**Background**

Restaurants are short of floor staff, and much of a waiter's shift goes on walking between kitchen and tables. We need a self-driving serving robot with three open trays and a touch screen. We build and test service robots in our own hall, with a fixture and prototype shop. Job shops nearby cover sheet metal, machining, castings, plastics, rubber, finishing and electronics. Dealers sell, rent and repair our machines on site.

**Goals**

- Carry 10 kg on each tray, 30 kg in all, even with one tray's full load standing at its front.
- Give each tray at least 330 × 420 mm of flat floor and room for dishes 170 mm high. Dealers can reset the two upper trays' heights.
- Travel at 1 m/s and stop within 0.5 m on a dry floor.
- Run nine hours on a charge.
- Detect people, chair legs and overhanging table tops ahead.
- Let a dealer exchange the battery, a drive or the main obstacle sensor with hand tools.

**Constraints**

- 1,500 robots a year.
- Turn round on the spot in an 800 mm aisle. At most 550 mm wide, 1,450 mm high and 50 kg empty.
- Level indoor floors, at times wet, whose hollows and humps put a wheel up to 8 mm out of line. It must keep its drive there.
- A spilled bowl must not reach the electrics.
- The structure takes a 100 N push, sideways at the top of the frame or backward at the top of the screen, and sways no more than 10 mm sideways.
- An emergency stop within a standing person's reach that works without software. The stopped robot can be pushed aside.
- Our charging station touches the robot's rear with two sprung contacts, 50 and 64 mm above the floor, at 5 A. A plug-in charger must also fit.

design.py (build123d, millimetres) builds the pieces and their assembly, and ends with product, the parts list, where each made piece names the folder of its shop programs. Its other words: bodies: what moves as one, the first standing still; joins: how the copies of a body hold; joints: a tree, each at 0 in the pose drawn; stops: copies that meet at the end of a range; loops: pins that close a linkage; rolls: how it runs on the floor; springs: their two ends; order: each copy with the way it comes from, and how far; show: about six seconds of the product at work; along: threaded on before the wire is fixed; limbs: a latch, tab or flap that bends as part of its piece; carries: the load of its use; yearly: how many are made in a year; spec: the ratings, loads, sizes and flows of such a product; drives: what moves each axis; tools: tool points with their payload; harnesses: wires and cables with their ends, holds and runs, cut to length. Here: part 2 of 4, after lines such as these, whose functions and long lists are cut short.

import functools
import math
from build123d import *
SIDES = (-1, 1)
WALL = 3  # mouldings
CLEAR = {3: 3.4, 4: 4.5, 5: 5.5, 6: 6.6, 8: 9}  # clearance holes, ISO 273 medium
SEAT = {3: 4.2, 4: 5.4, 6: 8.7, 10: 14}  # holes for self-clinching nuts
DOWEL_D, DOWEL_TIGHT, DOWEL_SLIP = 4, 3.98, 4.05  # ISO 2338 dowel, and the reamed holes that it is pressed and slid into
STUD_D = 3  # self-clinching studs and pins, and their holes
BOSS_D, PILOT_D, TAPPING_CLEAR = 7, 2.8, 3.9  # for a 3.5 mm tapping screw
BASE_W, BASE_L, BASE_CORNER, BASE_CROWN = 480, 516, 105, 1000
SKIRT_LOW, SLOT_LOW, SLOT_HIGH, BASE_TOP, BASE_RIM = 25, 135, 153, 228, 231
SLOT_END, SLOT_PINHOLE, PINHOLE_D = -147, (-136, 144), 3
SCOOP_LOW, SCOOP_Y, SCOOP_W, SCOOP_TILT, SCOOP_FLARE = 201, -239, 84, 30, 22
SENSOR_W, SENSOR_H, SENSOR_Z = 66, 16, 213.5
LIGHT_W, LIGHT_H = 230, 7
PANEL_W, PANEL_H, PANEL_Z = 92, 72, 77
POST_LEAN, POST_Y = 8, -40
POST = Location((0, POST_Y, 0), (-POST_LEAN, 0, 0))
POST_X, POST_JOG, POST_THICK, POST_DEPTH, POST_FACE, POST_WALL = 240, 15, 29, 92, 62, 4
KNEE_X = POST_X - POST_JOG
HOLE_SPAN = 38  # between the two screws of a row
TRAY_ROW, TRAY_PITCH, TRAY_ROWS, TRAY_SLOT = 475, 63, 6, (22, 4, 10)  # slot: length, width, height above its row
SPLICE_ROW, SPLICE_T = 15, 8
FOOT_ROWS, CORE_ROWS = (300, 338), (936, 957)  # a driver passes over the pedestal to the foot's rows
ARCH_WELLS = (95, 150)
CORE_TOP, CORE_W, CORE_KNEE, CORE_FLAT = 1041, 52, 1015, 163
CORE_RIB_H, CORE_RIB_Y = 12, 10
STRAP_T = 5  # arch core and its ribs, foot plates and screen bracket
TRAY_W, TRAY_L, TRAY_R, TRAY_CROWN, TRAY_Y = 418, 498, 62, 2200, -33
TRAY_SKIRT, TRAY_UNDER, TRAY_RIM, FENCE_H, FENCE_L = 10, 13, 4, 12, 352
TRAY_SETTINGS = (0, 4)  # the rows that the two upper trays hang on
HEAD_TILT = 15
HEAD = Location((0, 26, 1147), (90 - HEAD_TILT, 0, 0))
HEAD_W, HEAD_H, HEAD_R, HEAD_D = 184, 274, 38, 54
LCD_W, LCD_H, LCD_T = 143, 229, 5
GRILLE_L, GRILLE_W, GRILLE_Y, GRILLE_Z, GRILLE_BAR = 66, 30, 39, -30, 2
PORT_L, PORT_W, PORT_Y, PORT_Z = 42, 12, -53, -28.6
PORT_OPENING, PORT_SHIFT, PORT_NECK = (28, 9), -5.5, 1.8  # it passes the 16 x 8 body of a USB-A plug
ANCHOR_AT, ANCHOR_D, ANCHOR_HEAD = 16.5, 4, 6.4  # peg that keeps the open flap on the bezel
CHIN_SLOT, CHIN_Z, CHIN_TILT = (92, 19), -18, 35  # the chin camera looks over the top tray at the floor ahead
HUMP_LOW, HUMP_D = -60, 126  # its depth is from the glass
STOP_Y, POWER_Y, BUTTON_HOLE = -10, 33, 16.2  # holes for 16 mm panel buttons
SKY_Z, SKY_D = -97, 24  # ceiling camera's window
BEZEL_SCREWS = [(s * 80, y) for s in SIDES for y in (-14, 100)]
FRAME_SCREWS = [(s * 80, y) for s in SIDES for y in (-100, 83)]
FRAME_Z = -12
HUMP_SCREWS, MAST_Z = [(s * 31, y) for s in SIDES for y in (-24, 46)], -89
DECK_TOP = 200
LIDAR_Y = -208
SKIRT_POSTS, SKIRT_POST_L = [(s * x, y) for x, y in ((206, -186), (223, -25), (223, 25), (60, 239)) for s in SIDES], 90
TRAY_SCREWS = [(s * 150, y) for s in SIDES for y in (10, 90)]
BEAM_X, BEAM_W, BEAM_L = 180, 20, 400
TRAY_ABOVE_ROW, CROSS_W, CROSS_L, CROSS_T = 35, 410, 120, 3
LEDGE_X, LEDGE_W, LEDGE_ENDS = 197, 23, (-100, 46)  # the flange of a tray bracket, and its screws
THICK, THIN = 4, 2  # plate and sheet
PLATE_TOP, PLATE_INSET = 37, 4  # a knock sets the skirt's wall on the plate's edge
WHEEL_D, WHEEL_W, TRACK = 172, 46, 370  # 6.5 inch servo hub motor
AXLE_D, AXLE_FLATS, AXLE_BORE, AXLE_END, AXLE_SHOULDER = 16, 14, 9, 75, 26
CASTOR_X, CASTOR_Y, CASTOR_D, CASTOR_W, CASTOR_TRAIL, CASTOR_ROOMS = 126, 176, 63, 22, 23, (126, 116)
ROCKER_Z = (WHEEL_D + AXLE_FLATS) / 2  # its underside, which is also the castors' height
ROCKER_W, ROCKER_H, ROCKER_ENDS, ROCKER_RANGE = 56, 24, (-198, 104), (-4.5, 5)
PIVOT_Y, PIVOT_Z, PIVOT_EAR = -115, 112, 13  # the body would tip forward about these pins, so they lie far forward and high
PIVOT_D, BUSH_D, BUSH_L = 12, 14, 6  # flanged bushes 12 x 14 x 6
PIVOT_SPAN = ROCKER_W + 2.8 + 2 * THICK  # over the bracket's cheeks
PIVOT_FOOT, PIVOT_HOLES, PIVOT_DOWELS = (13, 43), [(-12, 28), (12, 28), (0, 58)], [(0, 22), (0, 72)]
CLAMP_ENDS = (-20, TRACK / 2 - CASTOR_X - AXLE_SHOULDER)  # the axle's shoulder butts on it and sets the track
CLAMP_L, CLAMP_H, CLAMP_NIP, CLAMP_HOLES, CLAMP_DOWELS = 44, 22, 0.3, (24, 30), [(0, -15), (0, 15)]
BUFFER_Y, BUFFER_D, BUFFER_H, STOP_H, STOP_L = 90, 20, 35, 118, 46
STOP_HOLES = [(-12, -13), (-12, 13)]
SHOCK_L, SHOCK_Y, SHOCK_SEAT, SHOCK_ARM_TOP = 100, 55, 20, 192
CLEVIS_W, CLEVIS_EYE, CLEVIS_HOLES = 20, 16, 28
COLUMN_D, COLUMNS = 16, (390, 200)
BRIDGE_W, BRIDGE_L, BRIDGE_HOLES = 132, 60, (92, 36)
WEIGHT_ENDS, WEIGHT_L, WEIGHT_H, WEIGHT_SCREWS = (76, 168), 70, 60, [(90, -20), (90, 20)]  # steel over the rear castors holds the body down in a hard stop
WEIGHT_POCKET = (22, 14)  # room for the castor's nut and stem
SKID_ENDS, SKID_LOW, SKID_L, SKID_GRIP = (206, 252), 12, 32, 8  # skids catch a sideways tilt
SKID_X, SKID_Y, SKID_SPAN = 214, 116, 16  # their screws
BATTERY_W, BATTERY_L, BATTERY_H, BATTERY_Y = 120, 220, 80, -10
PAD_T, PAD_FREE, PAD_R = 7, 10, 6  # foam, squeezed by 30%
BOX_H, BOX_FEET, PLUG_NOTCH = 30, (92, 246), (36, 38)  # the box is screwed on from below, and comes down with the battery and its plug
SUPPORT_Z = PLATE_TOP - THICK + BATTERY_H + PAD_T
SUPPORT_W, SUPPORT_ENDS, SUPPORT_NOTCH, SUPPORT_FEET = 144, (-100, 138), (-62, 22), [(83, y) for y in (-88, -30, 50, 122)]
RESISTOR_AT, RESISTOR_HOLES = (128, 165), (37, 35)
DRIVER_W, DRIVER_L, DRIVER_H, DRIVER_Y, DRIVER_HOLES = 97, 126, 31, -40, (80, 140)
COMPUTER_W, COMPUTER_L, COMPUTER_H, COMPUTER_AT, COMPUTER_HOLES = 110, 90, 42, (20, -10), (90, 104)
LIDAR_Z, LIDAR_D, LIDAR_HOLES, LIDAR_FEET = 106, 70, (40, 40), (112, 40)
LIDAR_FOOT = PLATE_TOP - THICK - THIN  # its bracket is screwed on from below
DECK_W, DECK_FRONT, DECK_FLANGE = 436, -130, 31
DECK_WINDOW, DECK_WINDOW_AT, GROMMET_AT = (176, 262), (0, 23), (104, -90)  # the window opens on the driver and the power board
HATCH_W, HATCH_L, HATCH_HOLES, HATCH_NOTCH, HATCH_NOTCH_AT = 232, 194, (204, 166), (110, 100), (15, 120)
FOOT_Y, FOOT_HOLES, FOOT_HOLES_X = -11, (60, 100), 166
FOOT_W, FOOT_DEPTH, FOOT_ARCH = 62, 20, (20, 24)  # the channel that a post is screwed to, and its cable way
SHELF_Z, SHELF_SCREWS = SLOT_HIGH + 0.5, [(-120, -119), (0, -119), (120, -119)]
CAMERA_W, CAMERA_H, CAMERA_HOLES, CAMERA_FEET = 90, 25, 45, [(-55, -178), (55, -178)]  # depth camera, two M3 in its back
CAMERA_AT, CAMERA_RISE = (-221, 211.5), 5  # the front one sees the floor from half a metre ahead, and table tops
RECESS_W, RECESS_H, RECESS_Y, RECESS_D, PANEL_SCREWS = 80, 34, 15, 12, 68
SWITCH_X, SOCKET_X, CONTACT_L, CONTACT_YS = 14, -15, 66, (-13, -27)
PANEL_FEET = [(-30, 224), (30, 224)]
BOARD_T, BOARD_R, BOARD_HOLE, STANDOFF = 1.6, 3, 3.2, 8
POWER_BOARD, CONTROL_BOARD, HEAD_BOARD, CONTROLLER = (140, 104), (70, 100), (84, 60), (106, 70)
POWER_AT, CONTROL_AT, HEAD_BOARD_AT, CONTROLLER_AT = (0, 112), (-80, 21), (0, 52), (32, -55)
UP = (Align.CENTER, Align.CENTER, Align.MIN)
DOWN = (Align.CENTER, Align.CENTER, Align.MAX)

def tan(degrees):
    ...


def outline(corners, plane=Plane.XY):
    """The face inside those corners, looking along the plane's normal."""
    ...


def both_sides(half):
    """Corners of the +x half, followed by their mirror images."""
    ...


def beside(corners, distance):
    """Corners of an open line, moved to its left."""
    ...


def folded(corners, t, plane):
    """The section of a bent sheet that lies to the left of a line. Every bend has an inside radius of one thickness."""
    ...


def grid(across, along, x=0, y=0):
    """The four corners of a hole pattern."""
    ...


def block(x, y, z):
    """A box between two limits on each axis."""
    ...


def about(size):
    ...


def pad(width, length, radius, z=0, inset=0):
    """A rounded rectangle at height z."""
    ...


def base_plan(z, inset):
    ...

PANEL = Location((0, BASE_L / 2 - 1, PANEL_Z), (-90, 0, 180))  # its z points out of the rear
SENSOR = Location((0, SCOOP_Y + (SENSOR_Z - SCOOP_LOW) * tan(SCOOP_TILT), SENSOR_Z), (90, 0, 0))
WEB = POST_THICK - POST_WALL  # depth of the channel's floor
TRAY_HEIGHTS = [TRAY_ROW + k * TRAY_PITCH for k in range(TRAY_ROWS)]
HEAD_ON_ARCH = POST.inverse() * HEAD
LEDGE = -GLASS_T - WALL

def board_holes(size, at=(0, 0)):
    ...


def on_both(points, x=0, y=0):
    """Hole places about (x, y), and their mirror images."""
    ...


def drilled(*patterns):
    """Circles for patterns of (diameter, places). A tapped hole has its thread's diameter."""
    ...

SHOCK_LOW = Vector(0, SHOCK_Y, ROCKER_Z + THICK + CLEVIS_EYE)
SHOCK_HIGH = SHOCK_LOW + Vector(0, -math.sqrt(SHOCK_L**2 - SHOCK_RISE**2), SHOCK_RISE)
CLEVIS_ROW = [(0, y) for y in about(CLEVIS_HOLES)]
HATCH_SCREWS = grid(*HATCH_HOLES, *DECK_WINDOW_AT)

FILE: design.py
def make_deck_hatch():
    """It carries the computer and the control board, and lifts out under the bottom tray."""
    with BuildPart() as hatch:
        with BuildSketch():
            with Locations(DECK_WINDOW_AT):
                RectangleRounded(HATCH_W, HATCH_L, 12)
            with Locations(HATCH_NOTCH_AT):  # cable way
                RectangleRounded(*HATCH_NOTCH, 12, mode=Mode.SUBTRACT)
            add(drilled((CLEAR[4], HATCH_SCREWS), (SEAT[4], grid(*COMPUTER_HOLES, *COMPUTER_AT)), (3, board_holes(CONTROL_BOARD, CONTROL_AT))), mode=Mode.SUBTRACT)
        extrude(amount=THICK)
    return hatch.part


def make_castor_bridge():
    x, high, tip = BRIDGE_W / 2, ROCKER_Z - PLATE_TOP, CASTOR_X + 24
    with BuildPart() as bridge:
        extrude(folded([(-tip, high), (-x, high), (-x, 0), (x, 0), (x, high), (tip, high)], THICK, Plane.XZ), BRIDGE_L, both=True)
        with BuildSketch():
            RectangleRounded(2 * tip, BRIDGE_L, 16)
            add(drilled((CLEAR[6], grid(*BRIDGE_HOLES) + on_both(WEIGHT_SCREWS)), (SEAT[10], on_both([(CASTOR_X, 0)]))), mode=Mode.SUBTRACT)
        extrude(amount=high + THICK, mode=Mode.INTERSECT)
    return bridge.part


def make_rear_weight():
    """It is screwed on from below before the castor goes in, whose nut and stem it covers."""
    d, depth = WEIGHT_POCKET
    with BuildPart() as weight:
        add(block(WEIGHT_ENDS, about(WEIGHT_L), (0, WEIGHT_H)))
        chamfer(weight.edges(), 1)
        extrude(drilled((d, [(CASTOR_X, 0)])), depth, mode=Mode.SUBTRACT)
        extrude(drilled((6, WEIGHT_SCREWS)), 12, mode=Mode.SUBTRACT)
        extrude(drilled((5, WEIGHT_SCREWS)), 17, mode=Mode.SUBTRACT)
    return weight.part


def make_skid():
    """Its toe reaches out under the skirt, which slides off above it."""
    (heel, toe), y, high = SKID_ENDS, SKID_L / 2, PLATE_TOP - THICK
    edge, step = BASE_W / 2 - PLATE_INSET - 0.5, SKIRT_LOW - 1.5
    screws = [(SKID_X, a) for a in about(SKID_SPAN)]
    with BuildPart() as skid:
        extrude(outline([(heel, SKID_LOW), (toe, SKID_LOW, 2), (toe, step, 2), (edge, step, 1), (edge, high), (heel, high)], Plane.XZ), y, both=True)
        extrude(outline(both_sides([(y - 6, SKID_LOW, 2), (y, SKID_LOW + 8), (y, high)]), Plane.YZ), BASE_L, both=True, mode=Mode.INTERSECT)
        extrude(Pos(0, 0, SKID_LOW) * drilled((CLEAR[4], screws)), high - SKID_LOW, mode=Mode.SUBTRACT)
        extrude(Pos(0, 0, SKID_LOW) * drilled((9, screws)), high - SKID_GRIP - SKID_LOW, mode=Mode.SUBTRACT)  # sinks the screw heads
    return skid.part


def make_rocker():
    x, (front, tail), eye = ROCKER_W / 2, ROCKER_ENDS, PIVOT_Z - ROCKER_Z
    ear = [(PIVOT_Y + y, z, 10) for y, z in both_sides([(2 * PIVOT_EAR, ROCKER_H), (PIVOT_EAR - 3, eye + PIVOT_EAR)])]
    with BuildPart() as rocker:
        extrude(folded([(-x, eye + PIVOT_EAR), (-x, 0), (x, 0), (x, eye + PIVOT_EAR)], THICK, Plane.XZ), BASE_L, both=True)
        extrude(outline([(front, 0), (tail, 0), (tail, ROCKER_H, 10), *ear, (front, ROCKER_H, 10)], Plane.YZ), x, both=True, mode=Mode.INTERSECT)
        holes = drilled((SEAT[10], [(0, -CASTOR_Y)]), (SEAT[6], grid(*CLAMP_HOLES)), (DOWEL_SLIP, CLAMP_DOWELS), (CLEAR[4], [(0, SHOCK_Y + y) for _, y in CLEVIS_ROW]))
        extrude(holes, THICK, mode=Mode.SUBTRACT)
        with Locations(Location((0, PIVOT_Y, eye), (0, 90, 0))):
            Hole(BUSH_D / 2)  # H7, reamed in line in the same jig as the dowel holes
    return rocker.part


CLAMP_SLOT, CLAMP_LEAD = (AXLE_D + 0.1, AXLE_FLATS - CLAMP_NIP), 0.5  # shallower than the axle, so that the screws squeeze its flats


def make_axle_clamp():
    with BuildPart() as clamp:
        add(block(CLAMP_ENDS, about(CLAMP_L), (-CLAMP_H, 0)))
        add(block(CLAMP_ENDS, about(CLAMP_SLOT[0]), (-CLAMP_SLOT[1], 0)), mode=Mode.SUBTRACT)
        chamfer(clamp.edges().filter_by(Axis.X).group_by(Axis.Z)[-1].sort_by(Axis.Y)[1:3], CLAMP_LEAD)
        with GridLocations(*CLAMP_HOLES, 2, 2):
            Hole(CLEAR[6] / 2)
        with Locations(*CLAMP_DOWELS):
            Hole(DOWEL_TIGHT / 2)
    return clamp.part


def make_pivot_bracket():
    """Its cheeks lean forward over the room that the castor swivels in, and so pass beside the short punch that bends them."""
    x, eye, (toe, heel) = PIVOT_SPAN / 2, PIVOT_Z - PLATE_TOP, PIVOT_FOOT
    top = eye + PIVOT_EAR
    cheek = [(toe, 0), (heel, 0), (heel, 22, 10), (toe - 1, eye - 20, 10), (toe - 1, top, 11), (-PIVOT_EAR, top, 11), (-PIVOT_EAR, eye - 24, 10), (toe, 18, 10)]
    with BuildPart() as bracket:
        extrude(folded([(-x, top), (-x, 0), (x, 0), (x, top)], THICK, Plane.XZ), heel, both=True)
        extrude(outline(cheek, Plane.YZ), x, both=True, mode=Mode.INTERSECT)
        extrude(outline(both_sides([(14, toe), (14, PIVOT_DOWELS[1][1] + 8, 5)])), THICK)
        extrude(drilled((CLEAR[6], PIVOT_HOLES), (DOWEL_SLIP, PIVOT_DOWELS)), THICK, mode=Mode.SUBTRACT)
        with Locations(Location((0, 0, eye), (0, 90, 0))):
            Hole(PIVOT_D / 2)  # reamed in line after bending, in the same jig as the dowel holes
    return bracket.part


PIN_D, PIN_L, PIN_CHAMFER = PIVOT_D - 0.05, 76, 0.8
PIN_GROOVE = (9, PIVOT_SPAN / 2 + 0.2, 1.2)  # for a DIN 6799 clip: diameter, distance from the middle, width


def make_pivot_pin():
    """With a clip at each end, it draws out sideways past the column."""
    d, at, width = PIN_GROOVE
    with BuildPart() as pin:
        Cylinder(PIN_D / 2, PIN_L)
        chamfer(pin.edges().filter_by(GeomType.CIRCLE), PIN_CHAMFER)
        with BuildSketch(Plane.XY.offset(at), Plane.XY.offset(-at - width)):
            Circle(PIN_D)
            Circle(d / 2, mode=Mode.SUBTRACT)
        extrude(amount=width, mode=Mode.SUBTRACT)
    return pin.part


def make_right_stop_bracket():
    """A C with a buffer above and below the rocker's tail, and an arm that carries the shock's upper clevis."""
    back, tip, y = -ROCKER_W / 2 - 6, 15, STOP_L / 2
    eye, high = SHOCK_HIGH.Y - BUFFER_Y, SHOCK_ARM_TOP - PLATE_TOP
    low, neck = STOP_H - 52, STOP_H - 16
    side_view = [(0, low), (0, neck), (-y - 12, neck, 10), (eye + y, high - 22, 8), (eye + y, high), (eye - y, high), (eye - y, high - 34, 10), (-y - 16, low, 10)]
    with BuildPart() as arm:
        extrude(folded([(tip, high), (back, high), (back, low)], THICK, Plane.XZ), y - eye, both=True)
        extrude(outline(side_view, Plane.YZ), -back, both=True, mode=Mode.INTERSECT)
        extrude(Pos(0, eye, high) * drilled((CLEAR[4], CLEVIS_ROW)), -THICK, mode=Mode.SUBTRACT)
    with BuildPart() as bracket:
        extrude(folded([(tip, STOP_H), (back, STOP_H), (back, 0), (tip, 0)], THICK, Plane.XZ), STOP_L, both=True)
        with BuildSketch():
            add(outline([(back, -y), (tip, -y, 10), (tip, y, 10), (back, y)]))
            Circle(CLEAR[6] / 2, mode=Mode.SUBTRACT)
        extrude(amount=STOP_H, mode=Mode.INTERSECT)
        extrude(drilled((SEAT[6], STOP_HOLES)), THICK, mode=Mode.SUBTRACT)
        add(arm.part)
    return bracket.part


def make_left_stop_bracket():
    with BuildPart() as bracket:
        add(make_right_stop_bracket())
        mirror(about=Plane.YZ, mode=Mode.REPLACE)
    return bracket.part


def make_shock_clevis():
    x, high, end = CLEVIS_W / 2, CLEVIS_EYE + 7, CLEVIS_HOLES / 2 + 7
    with BuildPart() as clevis:
        extrude(folded([(-x, high), (-x, 0), (x, 0), (x, high)], THIN, Plane.XZ), end, both=True)
        with BuildSketch(Plane.YZ):
            add(outline(both_sides([(end, 0), (end, 10, 3), (7, high, 5)])))
            with Locations((0, CLEVIS_EYE)):
                Circle(3.1, mode=Mode.SUBTRACT)
        extrude(amount=x, both=True, mode=Mode.INTERSECT)
        extrude(drilled((SEAT[4], CLEVIS_ROW)), THIN, mode=Mode.SUBTRACT)
    return clevis.part


def make_battery_box():
    x, y = BATTERY_W / 2 + THIN + 1, BATTERY_L / 2 + THIN + 1
    with BuildPart() as box:
        extrude(folded([(-x, BOX_H), (-x, 0), (x, 0), (x, BOX_H)], THIN, Plane.XZ), BATTERY_L / 2 - 8, both=True)
        extrude(folded([(-y, BOX_H), (-y, 0), (y, 0), (y, BOX_H)], THIN, Plane.YZ), 30, both=True)
        with BuildSketch():
            with GridLocations(BOX_FEET[0], 0, 2, 1):
                RectangleRounded(22, BOX_FEET[1] + 16, 4)
        extrude(amount=THIN)
        extrude(drilled((CLEAR[4], grid(*BOX_FEET))), THIN, mode=Mode.SUBTRACT)
    return box.part


def make_battery_pad():
    with BuildPart() as foam:
        extrude(pad(BATTERY_W - 30, BATTERY_L - 90, PAD_R), PAD_FREE)
    return foam.part


def make_support_plate():
    """A tunnel over the battery. It carries the driver and the power board, and stiffens the bottom plate along its window."""
    x, tip, high = SUPPORT_W / 2, SUPPORT_FEET[0][0] + 7, SUPPORT_Z - PLATE_TOP
    (front, rear), roof, end = SUPPORT_ENDS, SUPPORT_W / 2 - 2 * THIN, POWER_AT[1] + POWER_BOARD[1] / 2 + 2
    nose = DRIVER_Y - DRIVER_HOLES[1] / 2 - 8
    with BuildPart() as notches:  # for the motors' leads
        waist, (a, b) = DRIVER_W / 2 + 4, SUPPORT_NOTCH
        extrude(outline([(tip, a), (tip, b), (waist, b, 8), (waist, a, 8)]), 2 * high)
        extrude(outline([(a, high / 2, 10), (b, high / 2, 10), (b, 2 * high), (a, 2 * high)], Plane.YZ), tip, mode=Mode.INTERSECT)
        mirror(about=Plane.YZ)
    with BuildPart() as plate:
        extrude(folded([(-tip, 0), (-x, 0), (-x, high), (x, high), (x, 0), (tip, 0)], THIN, Plane.XZ), end, both=True)
        with BuildSketch():
            add(outline(both_sides([(roof, nose, 5), (roof, front), (tip, front, 5), (tip, rear, 8), (roof, rear), (roof, rear + 8), (x - THIN - 0.1, rear + 12), (x - THIN - 0.1, end, 5)])))
            add(drilled((CLEAR[4], on_both(SUPPORT_FEET)), (SEAT[4], grid(*DRIVER_HOLES, 0, DRIVER_Y)), (SEAT[3], board_holes(POWER_BOARD, POWER_AT))), mode=Mode.SUBTRACT)
        extrude(amount=high + THIN, mode=Mode.INTERSECT)
        add(notches.part, mode=Mode.SUBTRACT)
    return plate.part


def make_lidar_bracket():
    x, tip, high = LIDAR_D / 2 + 5, LIDAR_FEET[0] / 2 + 8, LIDAR_Z - LIDAR_FOOT - THIN
    with BuildPart() as bracket:
        extrude(folded([(-tip, 0), (-x, 0), (-x, high), (x, high), (x, 0), (tip, 0)], THIN, Plane.XZ), LIDAR_D, both=True)
        with BuildSketch():
            RectangleRounded(2 * tip, LIDAR_D - 10, 5)
            add(drilled((CLEAR[4], grid(*LIDAR_FEET)), (CLEAR[3], grid(*LIDAR_HOLES))), mode=Mode.SUBTRACT)
        extrude(amount=high + THIN, mode=Mode.INTERSECT)
    return bracket.part


def make_sensor_shelf():
    """The roof of the lidar slot, hung from the deck."""
    y = DECK_FRONT - 3
    with BuildPart() as shelf:
        extrude(folded([(-BASE_L / 2, SHELF_Z), (y, SHELF_Z), (y, DECK_TOP), (y + 22, DECK_TOP)], THIN, Plane.YZ), BASE_W, both=True)
        with BuildSketch():
            add(base_plan(0, 12.5))
            add(outline(both_sides([(BASE_W, -BASE_L), (BASE_W, SLOT_END + 4), (135, SLOT_END + 4, 2), (135, y + 22, 5)])), mode=Mode.INTERSECT)
            add(drilled((CLEAR[4], SHELF_SCREWS), (SEAT[3], CAMERA_FEET)), mode=Mode.SUBTRACT)
        extrude(amount=BASE_TOP, mode=Mode.INTERSECT)
    return shelf.part


PANE_T = 1.5
FRONT_PANE = Pos(0, WALL / math.cos(math.radians(SCOOP_TILT))) * SENSOR * Rot(-SCOOP_TILT, 0, 0) * Pos(0, 0, -PANE_T)
FRONT_CAMERA = Location((0, *CAMERA_AT), (90 - CAMERA_RISE, 0, 0))


def make_camera_bracket():
    back = FRONT_CAMERA * Pos(0, 0, -CAMERA_H)
    top, floor = (back * Pos(0, 9)).position, SHELF_Z + THIN
    heel, (x, y) = top.Y - (top.Z - floor) * tan(CAMERA_RISE), CAMERA_FEET[1]
    with BuildPart() as bracket:
        extrude(folded([(top.Y, top.Z), (heel, floor), (y + 8, floor)], THIN, Plane.YZ), 30, both=True)
        extrude(Pos(0, y) * pad(2 * x + 16, 16, 4, floor), THIN)
        extrude(Pos(0, 0, floor) * drilled((CLEAR[3], CAMERA_FEET)), THIN, mode=Mode.SUBTRACT)
        extrude(back * drilled((CLEAR[3], on_both([(CAMERA_HOLES / 2, 0)]))), -THIN, mode=Mode.SUBTRACT)
    return bracket.part


def make_front_window():
    with BuildPart() as pane:
        extrude(pad(SENSOR_W + 10, 24, 5), PANE_T)
    return pane.part


def make_foot_plate():
    (x, y), tip = (size / 2 + 10 for size in FOOT_HOLES), KNEE_X - WEB + FOOT_DEPTH + 1 - FOOT_HOLES_X
    with BuildPart() as plate:
        with BuildSketch():
            add(outline([(-x, -y, 8), (x, -y, 8), (tip, 18 - y, 8), (tip, y - 18, 8), (x, y, 8), (-x, y, 8)]))
            add(drilled((CLEAR[6], grid(*FOOT_HOLES))), mode=Mode.SUBTRACT)
        extrude(amount=STRAP_T)
    return plate.part


def make_right_foot_bracket():
    """A channel, built in the leaning frame, that is MIG-welded onto the foot plate."""
    x, y, top = KNEE_X - WEB, FOOT_W / 2, FOOT_ROWS[1] + 10
    web, way, high = y - 2 * THICK, FOOT_ARCH[0] / 2, FOOT_ARCH[1]
    sole = lambda a: (DECK_TOP + STRAP_T) / math.cos(math.radians(POST_LEAN)) + a * tan(POST_LEAN)
    side_view = [(-y, sole(-web)), (-web, sole(-web)), (-way, sole(-way)), (-way, sole(0) + high, 8), (way, sole(0) + high, 8), (way, sole(way)),
                 (web - 3, sole(web - 3)), (web, sole(y)), (y, sole(y)), (y, top), (-y, top)]
    with BuildPart() as bracket:
        extrude(folded([(x + FOOT_DEPTH, y), (x, y), (x, -y), (x + FOOT_DEPTH, -y)], THICK, Plane.XY), top)
        extrude(outline(side_view, Plane.YZ), KNEE_X, mode=Mode.INTERSECT)
        holes = drilled((5, [(a, z) for z in FOOT_ROWS for a in about(HOLE_SPAN)]), (CLEAR[4], [(0, z) for z in FOOT_ROWS]))
        extrude(Plane.YZ.offset(x) * holes, THICK, mode=Mode.SUBTRACT)
    return bracket.part


def make_left_foot_bracket():
    with BuildPart() as bracket:
        add(make_right_foot_bracket())
        mirror(about=Plane.YZ, mode=Mode.REPLACE)
    return bracket.part


# Rear service panel; z = 0 is its face

PANEL_T = 2
PANEL_BACK = -RECESS_D - PANEL_T
CONTACT_T, CONTACT_W, CONTACT_STUDS = 1.5, 8, on_both([(26, 0)])
NUT_H, RING_T = 2.4, 0.8  # M3 nut and ring terminal


def recess(wall=0):
    rows = ((-RECESS_D - wall, 1 - wall), (-wall / 2, -wall))
    return Solid.make_loft([(Pos(0, RECESS_Y) * pad(RECESS_W, RECESS_H, 5, z, inset)).outer_wire() for z, inset in rows], ruled=True)


def make_service_panel():
    with BuildPart() as panel:
        extrude(pad(PANEL_W, PANEL_H, 6), -PANEL_T)
        add(recess(PANEL_T))
        add(recess(), mode=Mode.SUBTRACT)
        with BuildSketch():
            with Locations((SWITCH_X, RECESS_Y)):
                Rectangle(19.2, 13)  # cut-out for a 21 x 15 rocker switch
            add(drilled((BUTTON_HOLE, [(SOCKET_X, RECESS_Y)]), (CLEAR[4], on_both([(PANEL_SCREWS / 2, RECESS_Y)]))))  # GX16 socket
            add(drilled((CLEAR[3], [(x, y) for x, _ in CONTACT_STUDS for y in CONTACT_YS])))
        extrude(amount=PANEL_BACK, mode=Mode.SUBTRACT)
    return panel.part


def make_dock_contact():
    """Two flush studs are clinched into it, and bolt it to the panel."""
    with BuildPart() as contact:
        extrude(pad(CONTACT_L, CONTACT_W, 2), CONTACT_T)
        with Locations(*CONTACT_STUDS):
            Hole(STUD_D / 2)
    return contact.part


def make_panel_bracket():
    y, top = PANEL.position.Y + PANEL_BACK, PANEL_Z + RECESS_Y + 10
    with BuildPart() as bracket:
        extrude(folded([(PANEL_FEET[0][1] - 8, PLATE_TOP), (y, PLATE_TOP), (y, top)], THIN, Plane.YZ), 52, both=True)
        with BuildSketch(Plane(PANEL).offset(PANEL_BACK)):
            add(outline(both_sides([(39, -30.5, 3), (39, 3, 3), (28, 7, 3), (28, PANEL_H)])))
            add(drilled((SEAT[4], on_both([(PANEL_SCREWS / 2, RECESS_Y)]))))
        extrude(amount=-THIN, mode=Mode.SUBTRACT)
        extrude(Pos(0, 0, PLATE_TOP) * drilled((CLEAR[4], PANEL_FEET)), THIN, mode=Mode.SUBTRACT)
    return bracket.part


# Inside the posts and the arch

def make_splice_plate():
    with BuildPart() as plate:
        with BuildSketch():
            RectangleRounded(2 * SPLICE_ROW + 18, CORE_W, 4)
            add(drilled((5, grid(2 * SPLICE_ROW, HOLE_SPAN))), mode=Mode.SUBTRACT)
        extrude(amount=SPLICE_T)
    return plate.part


MAST_T, MAST_W, MAST_TOP, MAST_FEET = STRAP_T, 84, 81, grid(60, 20, 0, 7)
MAST_HEAD = (HEAD * Pos(0, MAST_TOP, MAST_Z + MAST_T)).position
SKY_CAMERA = Pos(MAST_HEAD + Vector(0, 23, 0))
SKY_HOLES = [(-9, 0), (9, 0)]
CORE_X = KNEE_X - WEB + STRAP_T
CORE_LINE = [(CORE_X, CORE_ROWS[0] - 9), (CORE_X, CORE_KNEE), (CORE_FLAT, CORE_TOP)]


def make_arch_core():
    with BuildPart() as core:
        extrude(folded(both_sides(CORE_LINE), STRAP_T, Plane.XZ), CORE_W / 2, both=True)
        holes = drilled((5, [(y, z) for z in CORE_ROWS for y in about(HOLE_SPAN)]), (CLEAR[4], [(0, CORE_ROWS[0])]))
        extrude(Plane.YZ * holes, CORE_X, both=True, mode=Mode.SUBTRACT)
        holes = drilled((4, on_both([(ARCH_WELLS[0], 0)])), (CLEAR[4], on_both([(ARCH_WELLS[1], 0)])), (CLEAR[5], MAST_FEET))
        extrude(Pos(0, 0, CORE_TOP) * holes, -STRAP_T, mode=Mode.SUBTRACT)
    return core.part


def make_core_rib():
    """It is stitch-welded on edge round a corner of the arch core."""
    line = [*CORE_LINE, (MAST_W / 2 + 8, CORE_TOP)]
    inner, outer = ([(*c, r) for c, r in zip(beside(line, -h), (0, 2 * STRAP_T + h, 2 * STRAP_T + h, 0))] for h in (0, CORE_RIB_H))
    with BuildPart() as rib:
        extrude(outline(inner + outer[::-1], Plane.XZ), STRAP_T / 2, both=True)
    return rib.part


def make_screen_bracket():
    head, tip = ((POST.inverse() * Pos(MAST_HEAD + Vector(0, y, 0))).position for y in (0, 34))
    heel = head.Y - (head.Z - CORE_TOP) * tan(HEAD_TILT - POST_LEAN)
    with BuildPart() as bracket:
        extrude(folded([(tip.Y, tip.Z), (head.Y, head.Z), (heel, CORE_TOP), (CORE_W / 2, CORE_TOP)], MAST_T, Plane.YZ), MAST_W / 2, both=True)
        with BuildSketch(Plane(HEAD_ON_ARCH)):
            add(outline(both_sides([(MAST_W / 2, -HEAD_H), (MAST_W / 2, MAST_TOP - 26, 5), (18, MAST_TOP - 12, 5), (18, HEAD_H)])))
            with Locations((0, (STOP_Y + POWER_Y) / 2)):  # behind it lie the two buttons
                RectangleRounded(38, POWER_Y - STOP_Y + 38, 8, mode=Mode.SUBTRACT)
            add(drilled((TAPPING_CLEAR, HUMP_SCREWS)), mode=Mode.SUBTRACT)
        extrude(amount=-HEAD_H, mode=Mode.INTERSECT)
        extrude(Pos(0, 0, CORE_TOP) * drilled((5, MAST_FEET)), MAST_T, mode=Mode.SUBTRACT)
        extrude(POST.inverse() * SKY_CAMERA * drilled((CLEAR[3], SKY_HOLES)), -MAST_T, mode=Mode.SUBTRACT)
    return bracket.part


# Tray carriers

CARRIERS = [Pos((POST * Pos(0, 0, TRAY_HEIGHTS[k])).position + Vector(0, 0, TRAY_ABOVE_ROW - TRAY_UNDER)) for k in TRAY_SETTINGS]
TRAYS = [Pos(0, TRAY_Y, c.position.Z + TRAY_UNDER) for c in CARRIERS]
BEAM_H, BEAM_HOLES = TRAY_UNDER - WALL, sorted({y for _, y in TRAY_SCREWS})
LEDGE_SCREWS = on_both([(LEDGE_X, y) for y in BEAM_HOLES])
BRACKET_PINS = [(y, TRAY_SLOT[2] - (TRAY_SLOT[1] - STUD_D) / 2) for y in about(TRAY_SLOT[0] - TRAY_SLOT[1])]  # they rest on the floor of the post's slot
BRACKET_HOLE = 5.3  # ISO 273 fine


def make_right_tray_bracket():
    """It hangs in the post by two pins while it is screwed on. Its slots keep the tray in its place at any of the rows, and take up the width."""
    x, (front, rear), row = POST_X - POST_THICK, LEDGE_ENDS, TRAY_UNDER - TRAY_ABOVE_ROW
    low = row - 11
    first, last = (TRAY_Y - (POST * Pos(0, 0, z)).position.Y for z in (TRAY_HEIGHTS[0], TRAY_HEIGHTS[-1]))
    with BuildPart() as bracket:
        extrude(folded([(x, low), (x, -CROSS_T), (x - LEDGE_W, -CROSS_T)], THIN, Plane.XZ), -front, both=True)
        extrude(outline([(front, 0), (front, -14, 3), (-38, low, 8), (32, low, 8), (rear, -18, 5), (rear, 0)], Plane.YZ), x, mode=Mode.INTERSECT)
        holes = drilled((BRACKET_HOLE, on_both([(HOLE_SPAN / 2, 0)])), (STUD_D, BRACKET_PINS))
        extrude(Plane.YZ.offset(x) * Pos(0, row) * Rot(0, 0, -POST_LEAN) * holes, -THIN, mode=Mode.SUBTRACT)
        with BuildSketch():
            with Locations(*[(LEDGE_X, y + (first + last) / 2) for y in BEAM_HOLES]):
                SlotCenterToCenter(first - last, CLEAR[5], rotation=90)
        extrude(amount=-CROSS_T - THIN, mode=Mode.SUBTRACT)
    return bracket.part


def make_left_tray_bracket():
    with BuildPart() as bracket:
        add(make_right_tray_bracket())
        mirror(about=Plane.YZ, mode=Mode.REPLACE)
    return bracket.part


def make_cross_beam():
    middle = sum(BEAM_HOLES) / 2
    with BuildPart() as beam:
        with BuildSketch():
            with Locations((0, middle)):
                RectangleRounded(CROSS_W, CROSS_L, 8)
            with Locations(*on_both([(68, middle)])):
                RectangleRounded(112, CROSS_L / 2, 12, mode=Mode.SUBTRACT)
            add(drilled((TAPPING_CLEAR, TRAY_SCREWS), (CLEAR[4], on_both([(BEAM_X, y) for y in BEAM_HOLES])), (SEAT[4], LEDGE_SCREWS)), mode=Mode.SUBTRACT)
        extrude(amount=-CROSS_T)
    return beam.part


def make_side_beam():
    with BuildPart() as beam:
        Box(BEAM_W, BEAM_L, BEAM_H, align=UP)
        with Locations(*[(0, y) for y in BEAM_HOLES]):
            Hole(2)
    return beam.part


# Inside the head

CHIN_CAMERA = Location((0, -126, -26.5), (90 - CHIN_TILT, 0, 0))
PANEL_SOCKET = (-50, CONTROLLER_AT[1])


def make_display_frame():
    back = CHIN_CAMERA * Pos(0, 0, -CAMERA_H)
    knee, tip = ((back * Pos(0, y)).position for y in (14, -8))
    (_, foot), (ear, head) = FRAME_SCREWS[2:]
    x, wide, waist = LCD_W / 2 + 3.5, ear + 6, BEZEL_SCREWS[0][1] - 5.5
    with BuildPart() as frame:
        with BuildSketch(Plane.XY.offset(FRAME_Z)):
            add(outline(both_sides([(x - 12, knee.Y + 6), (x - 4, foot - 7, 3), (wide, foot - 7, 3), (wide, waist, 3), (x, waist), (x, head + 7)])))
            with Locations((0, head)):
                RectangleRounded(2 * wide, 14, 3)
            with Locations(PANEL_SOCKET):
                RectangleRounded(24, 44, 5, mode=Mode.SUBTRACT)
            add(drilled((TAPPING_CLEAR, FRAME_SCREWS), (SEAT[3], board_holes(HEAD_BOARD, HEAD_BOARD_AT) + board_holes(CONTROLLER, CONTROLLER_AT))), mode=Mode.SUBTRACT)
        extrude(amount=-THIN)
        extrude(folded([(knee.Y + 8, FRAME_Z), (knee.Y, FRAME_Z), (knee.Y, knee.Z), (tip.Y, tip.Z)], THIN, Plane.YZ), 30, both=True)
        extrude(back * drilled((CLEAR[3], on_both([(CAMERA_HOLES / 2, 0)]))), -THIN, mode=Mode.SUBTRACT)
    return frame.part


DISPLAY_PAD = (60, 16, 7)  # soft foam, squeezed to 5


def make_display_pad():
    with BuildPart() as foam:
        extrude(pad(*DISPLAY_PAD[:2], PAD_R), DISPLAY_PAD[2])
    return foam.part


def make_chin_window():
    with BuildPart() as pane:
        extrude(pad(CHIN_SLOT[0] + 10, CHIN_SLOT[1] + 6, 4), PANE_T)
    return pane.part


def make_ceiling_window():
    with BuildPart() as pane:
        Cylinder(SKY_D / 2 + 5, PANE_T, align=UP)
    return pane.part


FLAP_BARB, FLAP_HINGE = 0.6, 10


def make_port_flap():
    """Its plug snaps into the opening; the strip between plug and peg is its hinge."""
    length, width = PORT_OPENING
    with BuildPart() as flap:
        extrude(pad(PORT_L, PORT_W, 2.5, PORT_NECK, 0.2), WALL - PORT_NECK)
        extrude(Pos(PORT_SHIFT, 0) * pad(length, width, 1), PORT_NECK)
        extrude(Pos(PORT_SHIFT, 0) * pad(length, width, 1, 0, -FLAP_BARB), -1.5)
        chamfer(flap.edges().group_by(Axis.Z)[0], 1)
        with Locations((ANCHOR_AT, 0)):
            Cylinder(ANCHOR_D / 2, PORT_NECK, align=UP)
            Cone(ANCHOR_D / 2 - 0.4, ANCHOR_HEAD / 2, WALL, align=DOWN)
        add(block((-PORT_L, 1.5 - PORT_L / 2), about(5), (PORT_NECK, WALL)), mode=Mode.SUBTRACT)  # for a fingernail
    return flap.part


def board(size):
    with BuildPart() as laminate:
        extrude(pad(*size, BOARD_R), BOARD_T)
        with Locations(*board_holes(size)):
            Hole(BOARD_HOLE / 2)
    return laminate.part


def make_power_board():
    return board(POWER_BOARD)


def make_control_board():
    return board(CONTROL_BOARD)


def make_head_board():
    return board(HEAD_BOARD)


# Hub motor; z points outboard from the middle of the tyre

RIM_D, STATOR_D, STACK, HUB_BEARING = 132, 114, 26, (17, 35, 10)  # two 6003 bearings


def turned(corners):
    """A solid of revolution from corners (radius, z)."""
    return Solid.revolve(outline(corners, Plane.XZ), 360, Axis.Z)


def make_hub_stator():
    with BuildPart() as stator:
        add(turned([(0, -AXLE_END), (AXLE_D / 2 - 0.8, -AXLE_END), (AXLE_D / 2, 0.8 - AXLE_END), (AXLE_D / 2, -AXLE_SHOULDER),
                    (HUB_BEARING[0] / 2, -AXLE_SHOULDER), (HUB_BEARING[0] / 2, 21), (0, 21)]))
        for side in SIDES:
            add(block((side * AXLE_FLATS / 2, side * AXLE_D), about(AXLE_D), (-AXLE_END, -AXLE_SHOULDER)), mode=Mode.SUBTRACT)
        Cylinder(12, 20)
        Cylinder(36, 4)
        with BuildSketch():
            Circle(STATOR_D / 2)
            Circle(34, mode=Mode.SUBTRACT)
            with PolarLocations(STATOR_D / 2, 27):
                Rectangle(32, 4, mode=Mode.SUBTRACT)
        extrude(amount=STACK / 2, both=True)
        Hole(AXLE_BORE / 2)
    return stator.part


def make_hub_rotor():
    r, w, seat = RIM_D / 2, WHEEL_W / 2, HUB_BEARING[1] / 2
    inside = [(seat, 20), (seat, 10), (seat + 5, 10), (seat + 7, 19), (r - 4, 17), (r - 4, STACK / 2), (STATOR_D / 2 + 0.6, STACK / 2)]
    with BuildPart() as rotor:
        add(turned([(0, w + 1), (26, w + 1), (r, w - 2), (r, 2 - w), (26, -w), (9, -w), (9, -20.5), (14, -20.5), (14, -20),
                    *[(a, -b) for a, b in inside], *inside[::-1], (14, 20), (14, w - 1), (0, w - 1)]))
    return rotor.part


ENCODER_Z = 18


def make_hub_encoder():
    """It sits in the axle's outer end and reads a magnet in the wheel's cover."""
    with BuildPart() as encoder:
        add(turned([(0, ENCODER_Z), (AXLE_BORE / 2, ENCODER_Z), (AXLE_BORE / 2, 21), (12, 21), (12, 21.6), (0, 21.6)]))
    return encoder.part


def make_hub_bearing():
    bore, outer, width = HUB_BEARING
    with BuildPart() as bearing:
        Cylinder(outer / 2, width)
        Hole(bore / 2 + 0.02)
    return bearing.part


def make_tyre():
    r, w = WHEEL_D / 2, WHEEL_W / 2
    with BuildPart() as tyre:
        add(turned([(RIM_D / 2, 2 - w), (r, -w, 8), (r, w, 8), (RIM_D / 2, w - 2)]))
        for z in (-8, 8):
            add(turned([(r - 2, z - 1), (r + 1, z - 1.5), (r + 1, z + 1.5), (r - 2, z + 1)]), mode=Mode.SUBTRACT)
    return tyre.part


# Castor; its head seats at z = 0 and the wheel trails toward +y

CASTOR_AXLE = Location((0, CASTOR_TRAIL, CASTOR_D / 2 - ROCKER_Z), (0, 90, 0))
STEM_L = 15


def make_castor_head():
    with BuildPart() as head:
        add(turned([(0, STEM_L), (4, STEM_L), (5, STEM_L - 1), (5, -4), (21, -4, 1), (21, -6), (6, -6), (6, -14.4), (9, -14.4), (9, -16.4), (0, -16.4)]))
        extrude(hexagon(24), -4)
    return head.part


def make_castor_fork():
    x, (_, y, z) = CASTOR_W / 2 + 2, CASTOR_AXLE.position
    with BuildPart() as fork:
        add(turned([(6.1, -6.2), (22, -6.2, 2), (22, -14.2), (6.1, -14.2)]))
        for side in SIDES:
            extrude(outline([(-15, -14), (15, -14), (y + 12, z - 8, 8), (y - 6, z - 8, 8)], Plane.YZ.offset(side * x)), side * 2.5)
        with Locations(CASTOR_AXLE):
            Cylinder(5, 2 * x + 11)
            Cylinder(5, 2 * x, mode=Mode.SUBTRACT)
            Cylinder(3, 2 * x)
    return fork.part


def make_castor_wheel():
    r, w = CASTOR_D / 2, CASTOR_W / 2
    half = [(3.05, w + 1.8), (8, w + 1.8), (9, w - 5), (r - 10, w - 5), (r - 8, w), (r, w, 5)]
    with BuildPart() as wheel:
        add(turned(half + [(c[0], -c[1], *c[2:]) for c in half[::-1]]))
    return wheel.part

# Shock absorber; each end is built from its eye along z

def shock_end(barrel):
    with BuildPart() as end:
        add(turned([(0, 5), (5, 5), (5, SHOCK_SEAT - 3), (14, SHOCK_SEAT - 3), (14, SHOCK_SEAT), *barrel]))
        Cylinder(7, CLEVIS_W - 2 * THIN - 0.4, rotation=(0, 90, 0))
        Cylinder(3.03, CLEVIS_W, rotation=(0, 90, 0), mode=Mode.SUBTRACT)
    return end.part


def make_shock_body():
    return shock_end([(10, SHOCK_SEAT), (10, 59), (3.05, 59), (3.05, 56), (7.5, 56), (7.5, SHOCK_SEAT), (0, SHOCK_SEAT)])


def make_shock_rod():
    return shock_end([(10, SHOCK_SEAT), (10, SHOCK_SEAT + 3), (3, SHOCK_SEAT + 3), (3, 60), (7.45, 60), (7.45, 64), (0, 64)])


def make_shock_spring():
    # the room that the coil takes as fitted
    with BuildPart() as spring:
        Cylinder(13, SHOCK_L - 2 * SHOCK_SEAT, align=UP)
        Hole(10.8)
    return spring.part


def make_buffer():
    with BuildPart() as buffer:
        add(turned([(3, 0), (BUFFER_D / 2, 0), (BUFFER_D / 2, BUFFER_H, 1), (0, BUFFER_H), (0, 10), (3, 10)]))
    return buffer.part


# Electrical units

BATTERY_SOCKET = (0, BATTERY_L / 2, 40)  # XT60


def make_battery():
    with BuildPart() as battery:
        Box(BATTERY_W, BATTERY_L, BATTERY_H, align=UP)
        fillet(battery.edges(), 6)
        with Locations(Location(BATTERY_SOCKET, (-90, 0, 0))):
            Box(22, 14, 3, align=UP)
    return battery.part


CASE_FOOT = 3
RESISTOR_L, RESISTOR_TAG = 88, 12  # over its solder tags, and their height


def make_brake_resistor():
    with BuildPart() as resistor:
        extrude(outline(both_sides([(23.7, 0), (23.7, CASE_FOOT), (13.6, CASE_FOOT), (13.6, 24, 5)]), Plane.XZ), 32.5, both=True)
        with Locations((0, 0, RESISTOR_TAG)):
            Cylinder(1.6, RESISTOR_L, rotation=(90, 0, 0))
        extrude(drilled((CLEAR[4], grid(*RESISTOR_HOLES))), CASE_FOOT, mode=Mode.SUBTRACT)
    return resistor.part


def finned_case(width, length, height, holes, fins):
    """A metal case on a foot plate, with cooling fins."""
    with BuildPart() as case:
        extrude(pad(width, length, 3), height)
        extrude(pad(width, holes[1] + 12, 3), CASE_FOOT)
        extrude(drilled((CLEAR[4], grid(*holes))), CASE_FOOT, mode=Mode.SUBTRACT)
        with BuildSketch(Plane.XY.offset(height)):
            with GridLocations(8, 0, int(width / 8) - 1, 1):
                Rectangle(5, length)
        extrude(amount=-fins, mode=Mode.SUBTRACT)
    return case.part


# Sockets on the units' faces: place, way out, width, height
DRIVER_SOCKETS = {"supply": ((25, DRIVER_L / 2, 19), (0, 1, 0), 19, 11), "bus": ((-22, DRIVER_L / 2, 20), (0, 1, 0), 16, 8),
                  **{f"phases {s}": ((s * DRIVER_W / 2, 8, 18), (s, 0, 0), 15, 9) for s in SIDES},
                  **{f"encoder {s}": ((s * DRIVER_W / 2, -14, 18), (s, 0, 0), 17, 7) for s in SIDES}}
COMPUTER_SOCKETS = {"camera": ((18, -COMPUTER_L / 2, 14), (0, -1, 0), 18, 10), "lidar": ((COMPUTER_W / 2, -28, 22), (1, 0, 0), 10, 7),
                    "network": ((COMPUTER_W / 2, 0, 14), (1, 0, 0), 17, 16), "supply": ((22, COMPUTER_L / 2, 20), (0, 1, 0), 12, 11),
                    "serial": ((-25, COMPUTER_L / 2, 22), (0, 1, 0), 10, 7)}
SOCKET_RIM = 2


def socket_rims(sockets):
    rims = []
    for at, out, width, height in sockets.values():
        rims.append(Plane(at, x_dir=(0, 1, 0) if out[0] else (1, 0, 0), z_dir=out) * block(about(width), about(height), (-1, SOCKET_RIM)))
    return rims


def make_motor_driver():
    with BuildPart() as driver:
        add(finned_case(DRIVER_W, DRIVER_L, DRIVER_H, DRIVER_HOLES, 5))
        add(socket_rims(DRIVER_SOCKETS))
    return driver.part


def make_computer():
    with BuildPart() as computer:
        add(finned_case(COMPUTER_W, COMPUTER_L, COMPUTER_H, COMPUTER_HOLES, 12))
        add(socket_rims(COMPUTER_SOCKETS))
    return computer.part


# On the display controller: place, width, length, height
CONTROLLER_SOCKETS = {"network": ((-20, -19), 17, 16, 16), "panel": ((41, 0), 6, 30, 5), "supply": ((19, 29), 15, 6, 6), "chin camera": ((25, -29), 9, 5, 4),
                      "sky camera": ((-1, 29), 9, 5, 4), "face camera": ((-35, 29), 9, 5, 4), "aerial 1": ((-22, 29), 3, 3, 1.5), "aerial -1": ((37, 29), 3, 3, 1.5)}
SERVICE_PORT = ((5.5 - CONTROLLER[0] / 2, PORT_Y + PORT_SHIFT - CONTROLLER_AT[1]), 14, 15, 10)  # USB-A, on the axis of the bezel's opening


def make_display_controller():
    with BuildPart() as controller:
        add(board(CONTROLLER))
        for (x, y), *size in [*CONTROLLER_SOCKETS.values(), SERVICE_PORT, ((11, 0), 34, 34, 8)]:  # the last is its heat spreader
            with Locations((x, y, BOARD_T)):
                Box(*size, align=UP)
    return controller.part


def make_lidar():
    r = LIDAR_D / 2
    with BuildPart() as lidar:
        add(turned([(0, 0), (r, 0), (r, 24, 3), (r - 7, 24), (r - 8, 45, 3), (0, 45)]))
        add(block(about(12), (r - 3, r + SOCKET_RIM), (8, 16)))
        extrude(drilled((3, grid(*LIDAR_HOLES))), 6, mode=Mode.SUBTRACT)
    return lidar.part


def make_depth_camera():
    with BuildPart() as camera:
        extrude(pad(CAMERA_W, CAMERA_H, 8), -CAMERA_H)
        extrude(drilled((9, [(-24, 0), (-6, 0), (9, 0), (24, 0)])), -1, mode=Mode.SUBTRACT)
        extrude(Pos(0, 0, -CAMERA_H) * drilled((3, on_both([(CAMERA_HOLES / 2, 0)]))), 6, mode=Mode.SUBTRACT)
    return camera.part


def make_ceiling_camera():
    with BuildPart() as camera:
        extrude(pad(28, 26, 3), 16)
        add(turned([(0, 16), (7, 16), (7, 30), (9, 30), (9, 36), (6, 36), (5, 35), (0, 35)]))
        extrude(drilled((3, SKY_HOLES)), 6, mode=Mode.SUBTRACT)
    return camera.part


def make_face_camera():
    """A module whose board is stuck behind the bezel's ledge."""
    with BuildPart() as camera:
        add(turned([(0, -0.6), (2, -0.6), (2.5, 0), (3.9, 0), (3.9, LEDGE), (0, LEDGE)]))
        extrude(pad(18, 14, 1, LEDGE), -1)
        extrude(pad(12, 10, 0.5, LEDGE), -WALL)
    return camera.part


SPEAKER_D = 12


def make_speaker():
    with BuildPart() as speaker:
        extrude(pad(GRILLE_L + 5, GRILLE_W + 5, 8), -SPEAKER_D)
        loft([pad(GRILLE_L, GRILLE_W, 14, z, inset) for z, inset in ((0, 0), (-4, 9))], mode=Mode.SUBTRACT)
    return speaker.part


def make_aerial():
    with BuildPart() as aerial:
        extrude(pad(40, 12, 1), -0.6)
    return aerial.part


def make_light_strip():
    with BuildPart() as strip:
        with BuildSketch():
            add(base_plan(0, 7))
            add(base_plan(0, 13), mode=Mode.SUBTRACT)
            Rectangle(LIGHT_W, BASE_L, align=(Align.CENTER, Align.MIN), mode=Mode.INTERSECT)
        extrude(amount=LIGHT_H)
    return strip.part


STOP_TABS, STOP_DEPTH, STOP_TRAVEL = grid(9, 11), 34, 4


def make_stop_button():
    with BuildPart() as body:
        add(turned([(0, -3), (5.05, -3), (5.05, 5), (10, 5), (10, 0), (8, 0), (8, -10), (7.5, -10), (7.5, 6 - STOP_DEPTH), (0, 6 - STOP_DEPTH)]))
        with Locations(*[(x, y, -STOP_DEPTH) for x, y in STOP_TABS]):
            Box(2, 0.5, 7, align=UP)
    return body.part


def make_stop_knob():
    with BuildPart() as knob:
        add(turned([(0, STOP_TRAVEL - 3), (5, STOP_TRAVEL - 3), (5, 5 + STOP_TRAVEL), (13, 5 + STOP_TRAVEL), (13, 18, 4), (0, 20)]))
    return knob.part


def make_power_button():
    with BuildPart() as button:
        add(turned([(0, 2.3), (6, 2.3), (6, 1.5), (6.4, 1.5), (6.4, 2), (8, 2), (9, 1), (9, 0), (8, 0), (8, -15), (7, -15), (7, -26), (0, -26)]))
        with Locations((-4, 0, -26), (4, 0, -26)):
            Box(0.5, 2.8, 7, align=DOWN)
    return button.part


def make_main_switch():
    with BuildPart() as switch:
        Box(19, 12.8, 12.5, align=DOWN)
        Box(21, 15, 2, align=UP)
        extrude(outline([(-7.5, 2), (7.5, 2), (7.5, 2.6), (0, 3.2), (-7.5, 5)], Plane.XZ), 5, both=True)
        extrude(outline(both_sides([(10.2, -PANEL_T), (9.4, -9)]), Plane.XZ), 3, both=True)  # latches
        with Locations((0, 0, -12.5), (7, 0, -12.5)):
            Box(0.8, 4.8, 7.5, align=DOWN)
    return switch.part


def make_charge_socket():
    with BuildPart() as socket:
        add(turned([(0, 2), (6.6, 2), (6.6, 11.5), (8, 11.5), (8, 0), (9.5, 0), (9.5, -2.5), (8, -2.5), (8, -7.5), (0, -7.5)]))
        with Locations((-3.8, 0, -12), (3.8, 0, -12)):
            Cylinder(1, 21, align=UP)
    return socket.part


# Standard parts

def hexagon(flats, z=0):
    return outline([(flats / math.sqrt(3) * math.cos(k * math.pi / 3), flats / math.sqrt(3) * math.sin(k * math.pi / 3)) for k in range(6)], Plane.XY.offset(z))


def screw(d, length, head, key):
    """A screw with a hexagon socket; head is its outline from the shank up."""
    top = head[-1][1]
    with BuildPart() as piece:
        add(turned([(0, -length), (d / 2 - 0.4, -length), (d / 2, 0.4 - length), *head, (0, top)]))
        extrude(hexagon(key, top), -0.36 * d, mode=Mode.SUBTRACT)
    return piece.part


def make_button_screw(d, length):
    across, key = {3: (5.7, 2), 4: (7.6, 2.5), 5: (9.5, 3), 8: (14, 5)}[d]  # ISO 7380
    return screw(d, length, [(d / 2, 0), (across / 2, 0), (across / 2 - 0.1 * d, 0.55 * d, 0.5 * d)], key)


def make_cap_screw(length):
    return screw(6, length, [(3, 0), (5, 0), (5, 5.5), (4.5, 6)], 5)  # ISO 4762 M6


def make_countersunk_screw():
    return screw(5, 10, [(2.5, -3.1), (5.6, 0)], 3)  # ISO 10642 M5


def make_shoulder_screw():
    return screw(5, 9.5, [(2.5, 0), (2.99, 0), (2.99, CLEVIS_W), (5, CLEVIS_W), (5, CLEVIS_W + 4.5)], 3)  # ISO 7379


def make_tapping_screw(length):
    with BuildPart() as piece:
        add(turned([(0, -length), (0.35, -length), (1.75, 2.8 - length), (1.75, 0), (3.3, 0), (3.3, 2.9, 1.3), (0, 2.9)]))
        with Locations(Pos(0, 0, 2.9), Pos(0, 0, 2.9) * Rot(0, 0, 90)):
            Box(3.6, 0.8, 1.6, align=DOWN, mode=Mode.SUBTRACT)
    return piece.part


def make_nut(d, flats, height, collar=0):
    with BuildPart() as nut:
        extrude(hexagon(flats), height)
        Cylinder(flats / 2 - 0.3, height + collar, align=UP)
        Hole(d / 2)
    return nut.part


def make_clinch_nut(d):
    shank, across, height = {3: (0.9, 6.3, 1.5), 4: (0.9, 7.9, 2), 6: (0.9, 11, 4), 10: (3, 17.3, 7.5)}[d]
    with BuildPart() as nut:
        Cylinder(across / 2, height, align=UP)
        Cylinder(SEAT[d] / 2, shank, align=DOWN)
        Hole(d / 2)
    return nut.part


STUD_L = 6


def make_pin(d, length, lead):
    """A dowel, or a self-clinching stud or pin whose head lies flush."""
    with BuildPart() as pin:
        Cylinder(d / 2, length, align=UP)
        ends = pin.edges().filter_by(GeomType.CIRCLE).sort_by(Axis.Z)
        chamfer(ends if d == DOWEL_D else ends[-1], lead)
    return pin.part


def make_pilot_pin():
    """The ribs under its flush head bite into the sheet."""
    with BuildPart() as pin:
        add(make_pin(STUD_D, 8, 0.6))
        Cylinder(STUD_D / 2 + 0.05, THIN, align=UP)
    return pin.part


def make_pillar():
    """Female at both ends."""
    with BuildPart() as pillar:
        extrude(hexagon(7), SKIRT_POST_L)
        with Locations(Pos(0, 0, SKIRT_POST_L), Rot(180, 0, 0)):
            Hole(2, 10)
    return pillar.part


def make_standoff(d, length):
    """Male below, female above."""
    with BuildPart() as standoff:
        extrude(hexagon({3: 5.5, 4: 7}[d]), length)
        Cylinder(d / 2, STUD_L, align=DOWN)
        with Locations((0, 0, length)):
            Hole(d / 2, 2 * d)
    return standoff.part


BUSH_PRESS = 0.08  # and its flange is shut in by the bracket's cheek


def make_bush():
    r = (BUSH_D + BUSH_PRESS) / 2
    with BuildPart() as bush:
        add(turned([(PIVOT_D / 2, 1), (10, 1), (10, 0), (r, 0), (r, 1.8 - BUSH_L), (r - 0.5, 1 - BUSH_L), (PIVOT_D / 2, 1 - BUSH_L)]))
    return bush.part


def make_e_clip():
    with BuildPart() as clip:
        with BuildSketch():
            Circle(9.25)
            Circle(PIN_GROOVE[0] / 2, mode=Mode.SUBTRACT)
            Rectangle(10, 7.6, align=(Align.MIN, Align.CENTER), mode=Mode.SUBTRACT)
        extrude(amount=1.1)
    return clip.part


def make_grommet(hole, bore):
    r, b = hole / 2, bore / 2
    with BuildPart() as grommet:
        add(turned([(b, 2, 1), (r + 2.5, 2, 1), (r + 2.5, 0), (r, 0), (r, -THICK), (1.12 * r, -THICK), (r - 0.4, -THICK - 2.5), (b, -THICK - 2.5, 1)]))
    return grommet.part


MOUNT_H = 4


def make_tie_mount():
    """The cable lies along its x."""
    with BuildPart() as mount:
        extrude(pad(13, 13, 1.5), 1.2)
        Box(8, 5, MOUNT_H, align=UP)
        add(block(about(4), about(5), (1.2, MOUNT_H - 1.2)), mode=Mode.SUBTRACT)
    return mount.part


def make_dish(across, high, foot):
    r, f = across / 2, foot / 2
    with BuildPart() as dish:
        with BuildSketch(Plane.XZ):
            with BuildLine():
                Polyline((f, 5), (f, 0), (f - 4, 0), (f - 4, 3), (0, 3), (0, 7), (f - 4, 7))
                RadiusArc((f - 4, 7), (r - 9, high), -1.2 * math.hypot(r - f, high))
                Polyline((r - 9, high), (r, high), (r, high - 2.5), (r - 6, high - 5))
                RadiusArc((r - 6, high - 5), (f, 5), 1.2 * math.hypot(r - f, high))
            make_face()
        revolve(axis=Axis.Z)
    return dish.part


# Where the copies stand. Of a pair, the first is on the -x side: the left, for one who faces the screen.

FLIP = Rot(180, 0, 0)
PLATE_LOW, DECK_LOW, WEB_TOP, SUPPORT_TOP = PLATE_TOP - THICK, DECK_TOP - THICK, ROCKER_Z + THICK, SUPPORT_Z + THIN
HATCH_TOP = DECK_TOP + THICK


def on(points, z, frames=(Pos(),), turn=Pos()):
    """Places at points (x, y) and height z, in each of some frames."""
    return [frame * Pos(x, y, z) * turn for frame in frames for x, y in points]


def facing(at, out, along=None):
    return Location(Plane(at, x_dir=along, z_dir=out))


TURNS = [Rot(0, 0, 180), Pos()]
POSTS = [POST * turn for turn in TURNS]
LANES = [Pos(side * CASTOR_X, 0) for side in SIDES]
WHEELS = [Location((side * TRACK / 2, 0, WHEEL_D / 2), (0, 90 * side, 0)) for side in SIDES]
CASTORS = [Pos(side * CASTOR_X, y, ROCKER_Z) for y in (-CASTOR_Y, CASTOR_Y) for side in SIDES]
PIVOTS = [lane * Location((0, PIVOT_Y, PIVOT_Z), (0, 90 * side, 0)) for lane in LANES for side in SIDES]  # each pin, looking either way
STOPS = [lane * Pos(0, BUFFER_Y, PLATE_TOP) * turn for lane, turn in zip(LANES, TURNS)]
SHOCK_TOPS = [lane * facing(SHOCK_HIGH, SHOCK_LOW - SHOCK_HIGH, (1, 0, 0)) for lane in LANES]
SHOCK_FEET = [lane * facing(SHOCK_LOW, SHOCK_HIGH - SHOCK_LOW, (1, 0, 0)) for lane in LANES]
SHOCK_BOLTS = [lane * Pos(eye) * Rot(0, 90 * side, 0) * Pos(0, 0, -CLEVIS_W / 2) for side, lane in zip(SIDES, LANES) for eye in (SHOCK_LOW, SHOCK_HIGH)]
BATTERY, RESISTOR = Pos(0, BATTERY_Y, PLATE_LOW), Pos(*RESISTOR_AT, DECK_LOW) * FLIP
DRIVER, COMPUTER, LIDAR = Pos(0, DRIVER_Y, SUPPORT_TOP), Pos(*COMPUTER_AT, HATCH_TOP), Pos(0, LIDAR_Y, LIDAR_Z)
SWITCH, SOCKET = PANEL * Pos(SWITCH_X, RECESS_Y, -RECESS_D), PANEL * Pos(SOCKET_X, RECESS_Y, PANEL_BACK)
CONTACTS = on([(0, y) for y in CONTACT_YS], 0, [PANEL])
TERMINALS = [contact * Pos(*stud, -PANEL_T - NUT_H) * FLIP for contact, stud in zip(CONTACTS, CONTACT_STUDS)]  # a ring lies between two nuts
REARWARD = Rot(0, 180, 0)
HEAD_BOARD_PLACE, CONTROLLER_PLACE = on([HEAD_BOARD_AT, CONTROLLER_AT], FRAME_Z - THIN - STANDOFF, [HEAD], REARWARD)
BOARDS = {"power": (Pos(*POWER_AT, SUPPORT_TOP + STANDOFF), POWER_BOARD), "control": (Pos(*CONTROL_AT, HATCH_TOP + STANDOFF), CONTROL_BOARD),
          "head": (HEAD_BOARD_PLACE, HEAD_BOARD), "controller": (CONTROLLER_PLACE, CONTROLLER)}
STOP_BUTTON, POWER_BUTTON = on([(0, STOP_Y), (0, POWER_Y)], -HUMP_D, [HEAD], REARWARD)
BEZEL_SLOPE = 0.9 / (HEAD_D + LEDGE)


def bezel_wall(way, y=0, z=GRILLE_Z):
    """A place on the inside of the bezel's wall, looking out along way (x, y)."""
    inset = WALL + BEZEL_SLOPE * (z + HEAD_D)
    return HEAD * facing((way[0] * (HEAD_W / 2 - inset), y + way[1] * (HEAD_H / 2 - inset), z), (*way, BEZEL_SLOPE), (way[1], way[0], 0))


def post_screws(posts, x, rows, span=about(HOLE_SPAN), proud=0):
    return [post * Location((x - POST_THICK - proud, y, z), (0, -90, 0)) for post in posts for z in rows for y in span]


SPEAKERS = [bezel_wall((side, 0), GRILLE_Y) for side in SIDES]
CABLE_Y, POST_TIE_Y = -11, -7  # the cables pass ahead of the covers' bosses
HANDS = ("left", "right")
MOUNTS = {  # cable tie mounts: what each sticks on, and where
    **{f"{HANDS[k]} post {n}": (f"Post-{k + 1}", POST * facing((side * (POST_X - WEB), POST_TIE_Y, z), (side, 0, 0), (0, 0, 1)))
       for k, side in enumerate(SIDES) for n, z in enumerate((499, 625, 751), 1)},
    **{f"{hand} arch": ("Arch core-1", POST * Pos(side * 125, CABLE_Y, CORE_TOP)) for hand, side in zip(HANDS, SIDES)},
    **{f"{hand} foot": (f"Foot plate-{k + 1}", Pos(SIDES[k] * FOOT_HOLES_X, FOOT_Y, DECK_TOP + STRAP_T)) for k, hand in enumerate(HANDS)},
    "lidar tie": ("Support plate-1", Location((59, -108, SUPPORT_TOP), (0, 0, 30))),
    "camera tie": ("Sensor shelf-1", Location((42, -120, DECK_TOP + THIN), (0, 0, 100))),
    "bus tie": ("Deck hatch-1", Location((-34, 61, HATCH_TOP), (0, 0, 80))),
    "link tie": ("Deck hatch-1", Pos(-54, 108, HATCH_TOP)),
}
DISHES = {"Noodle bowl": ((-117, -143), (204, 78, 100)), "Soup bowl": ((32, -195), (114, 56, 66)), "Plate": ((60, 72), (270, 30, 150))}  # place on the top tray; size

PLACES = {
    "Bottom plate": [Pos(0, 0, PLATE_LOW)],
    "Column": on(grid(*COLUMNS), PLATE_TOP),
    "Top deck": [Pos(0, 0, DECK_TOP)], "Deck hatch": [Pos(0, 0, DECK_TOP)],
    "Castor bridge": [Pos(0, CASTOR_Y, PLATE_TOP)],
    "Rear weight": [Pos(0, CASTOR_Y, WEB_TOP) * turn for turn in TURNS],
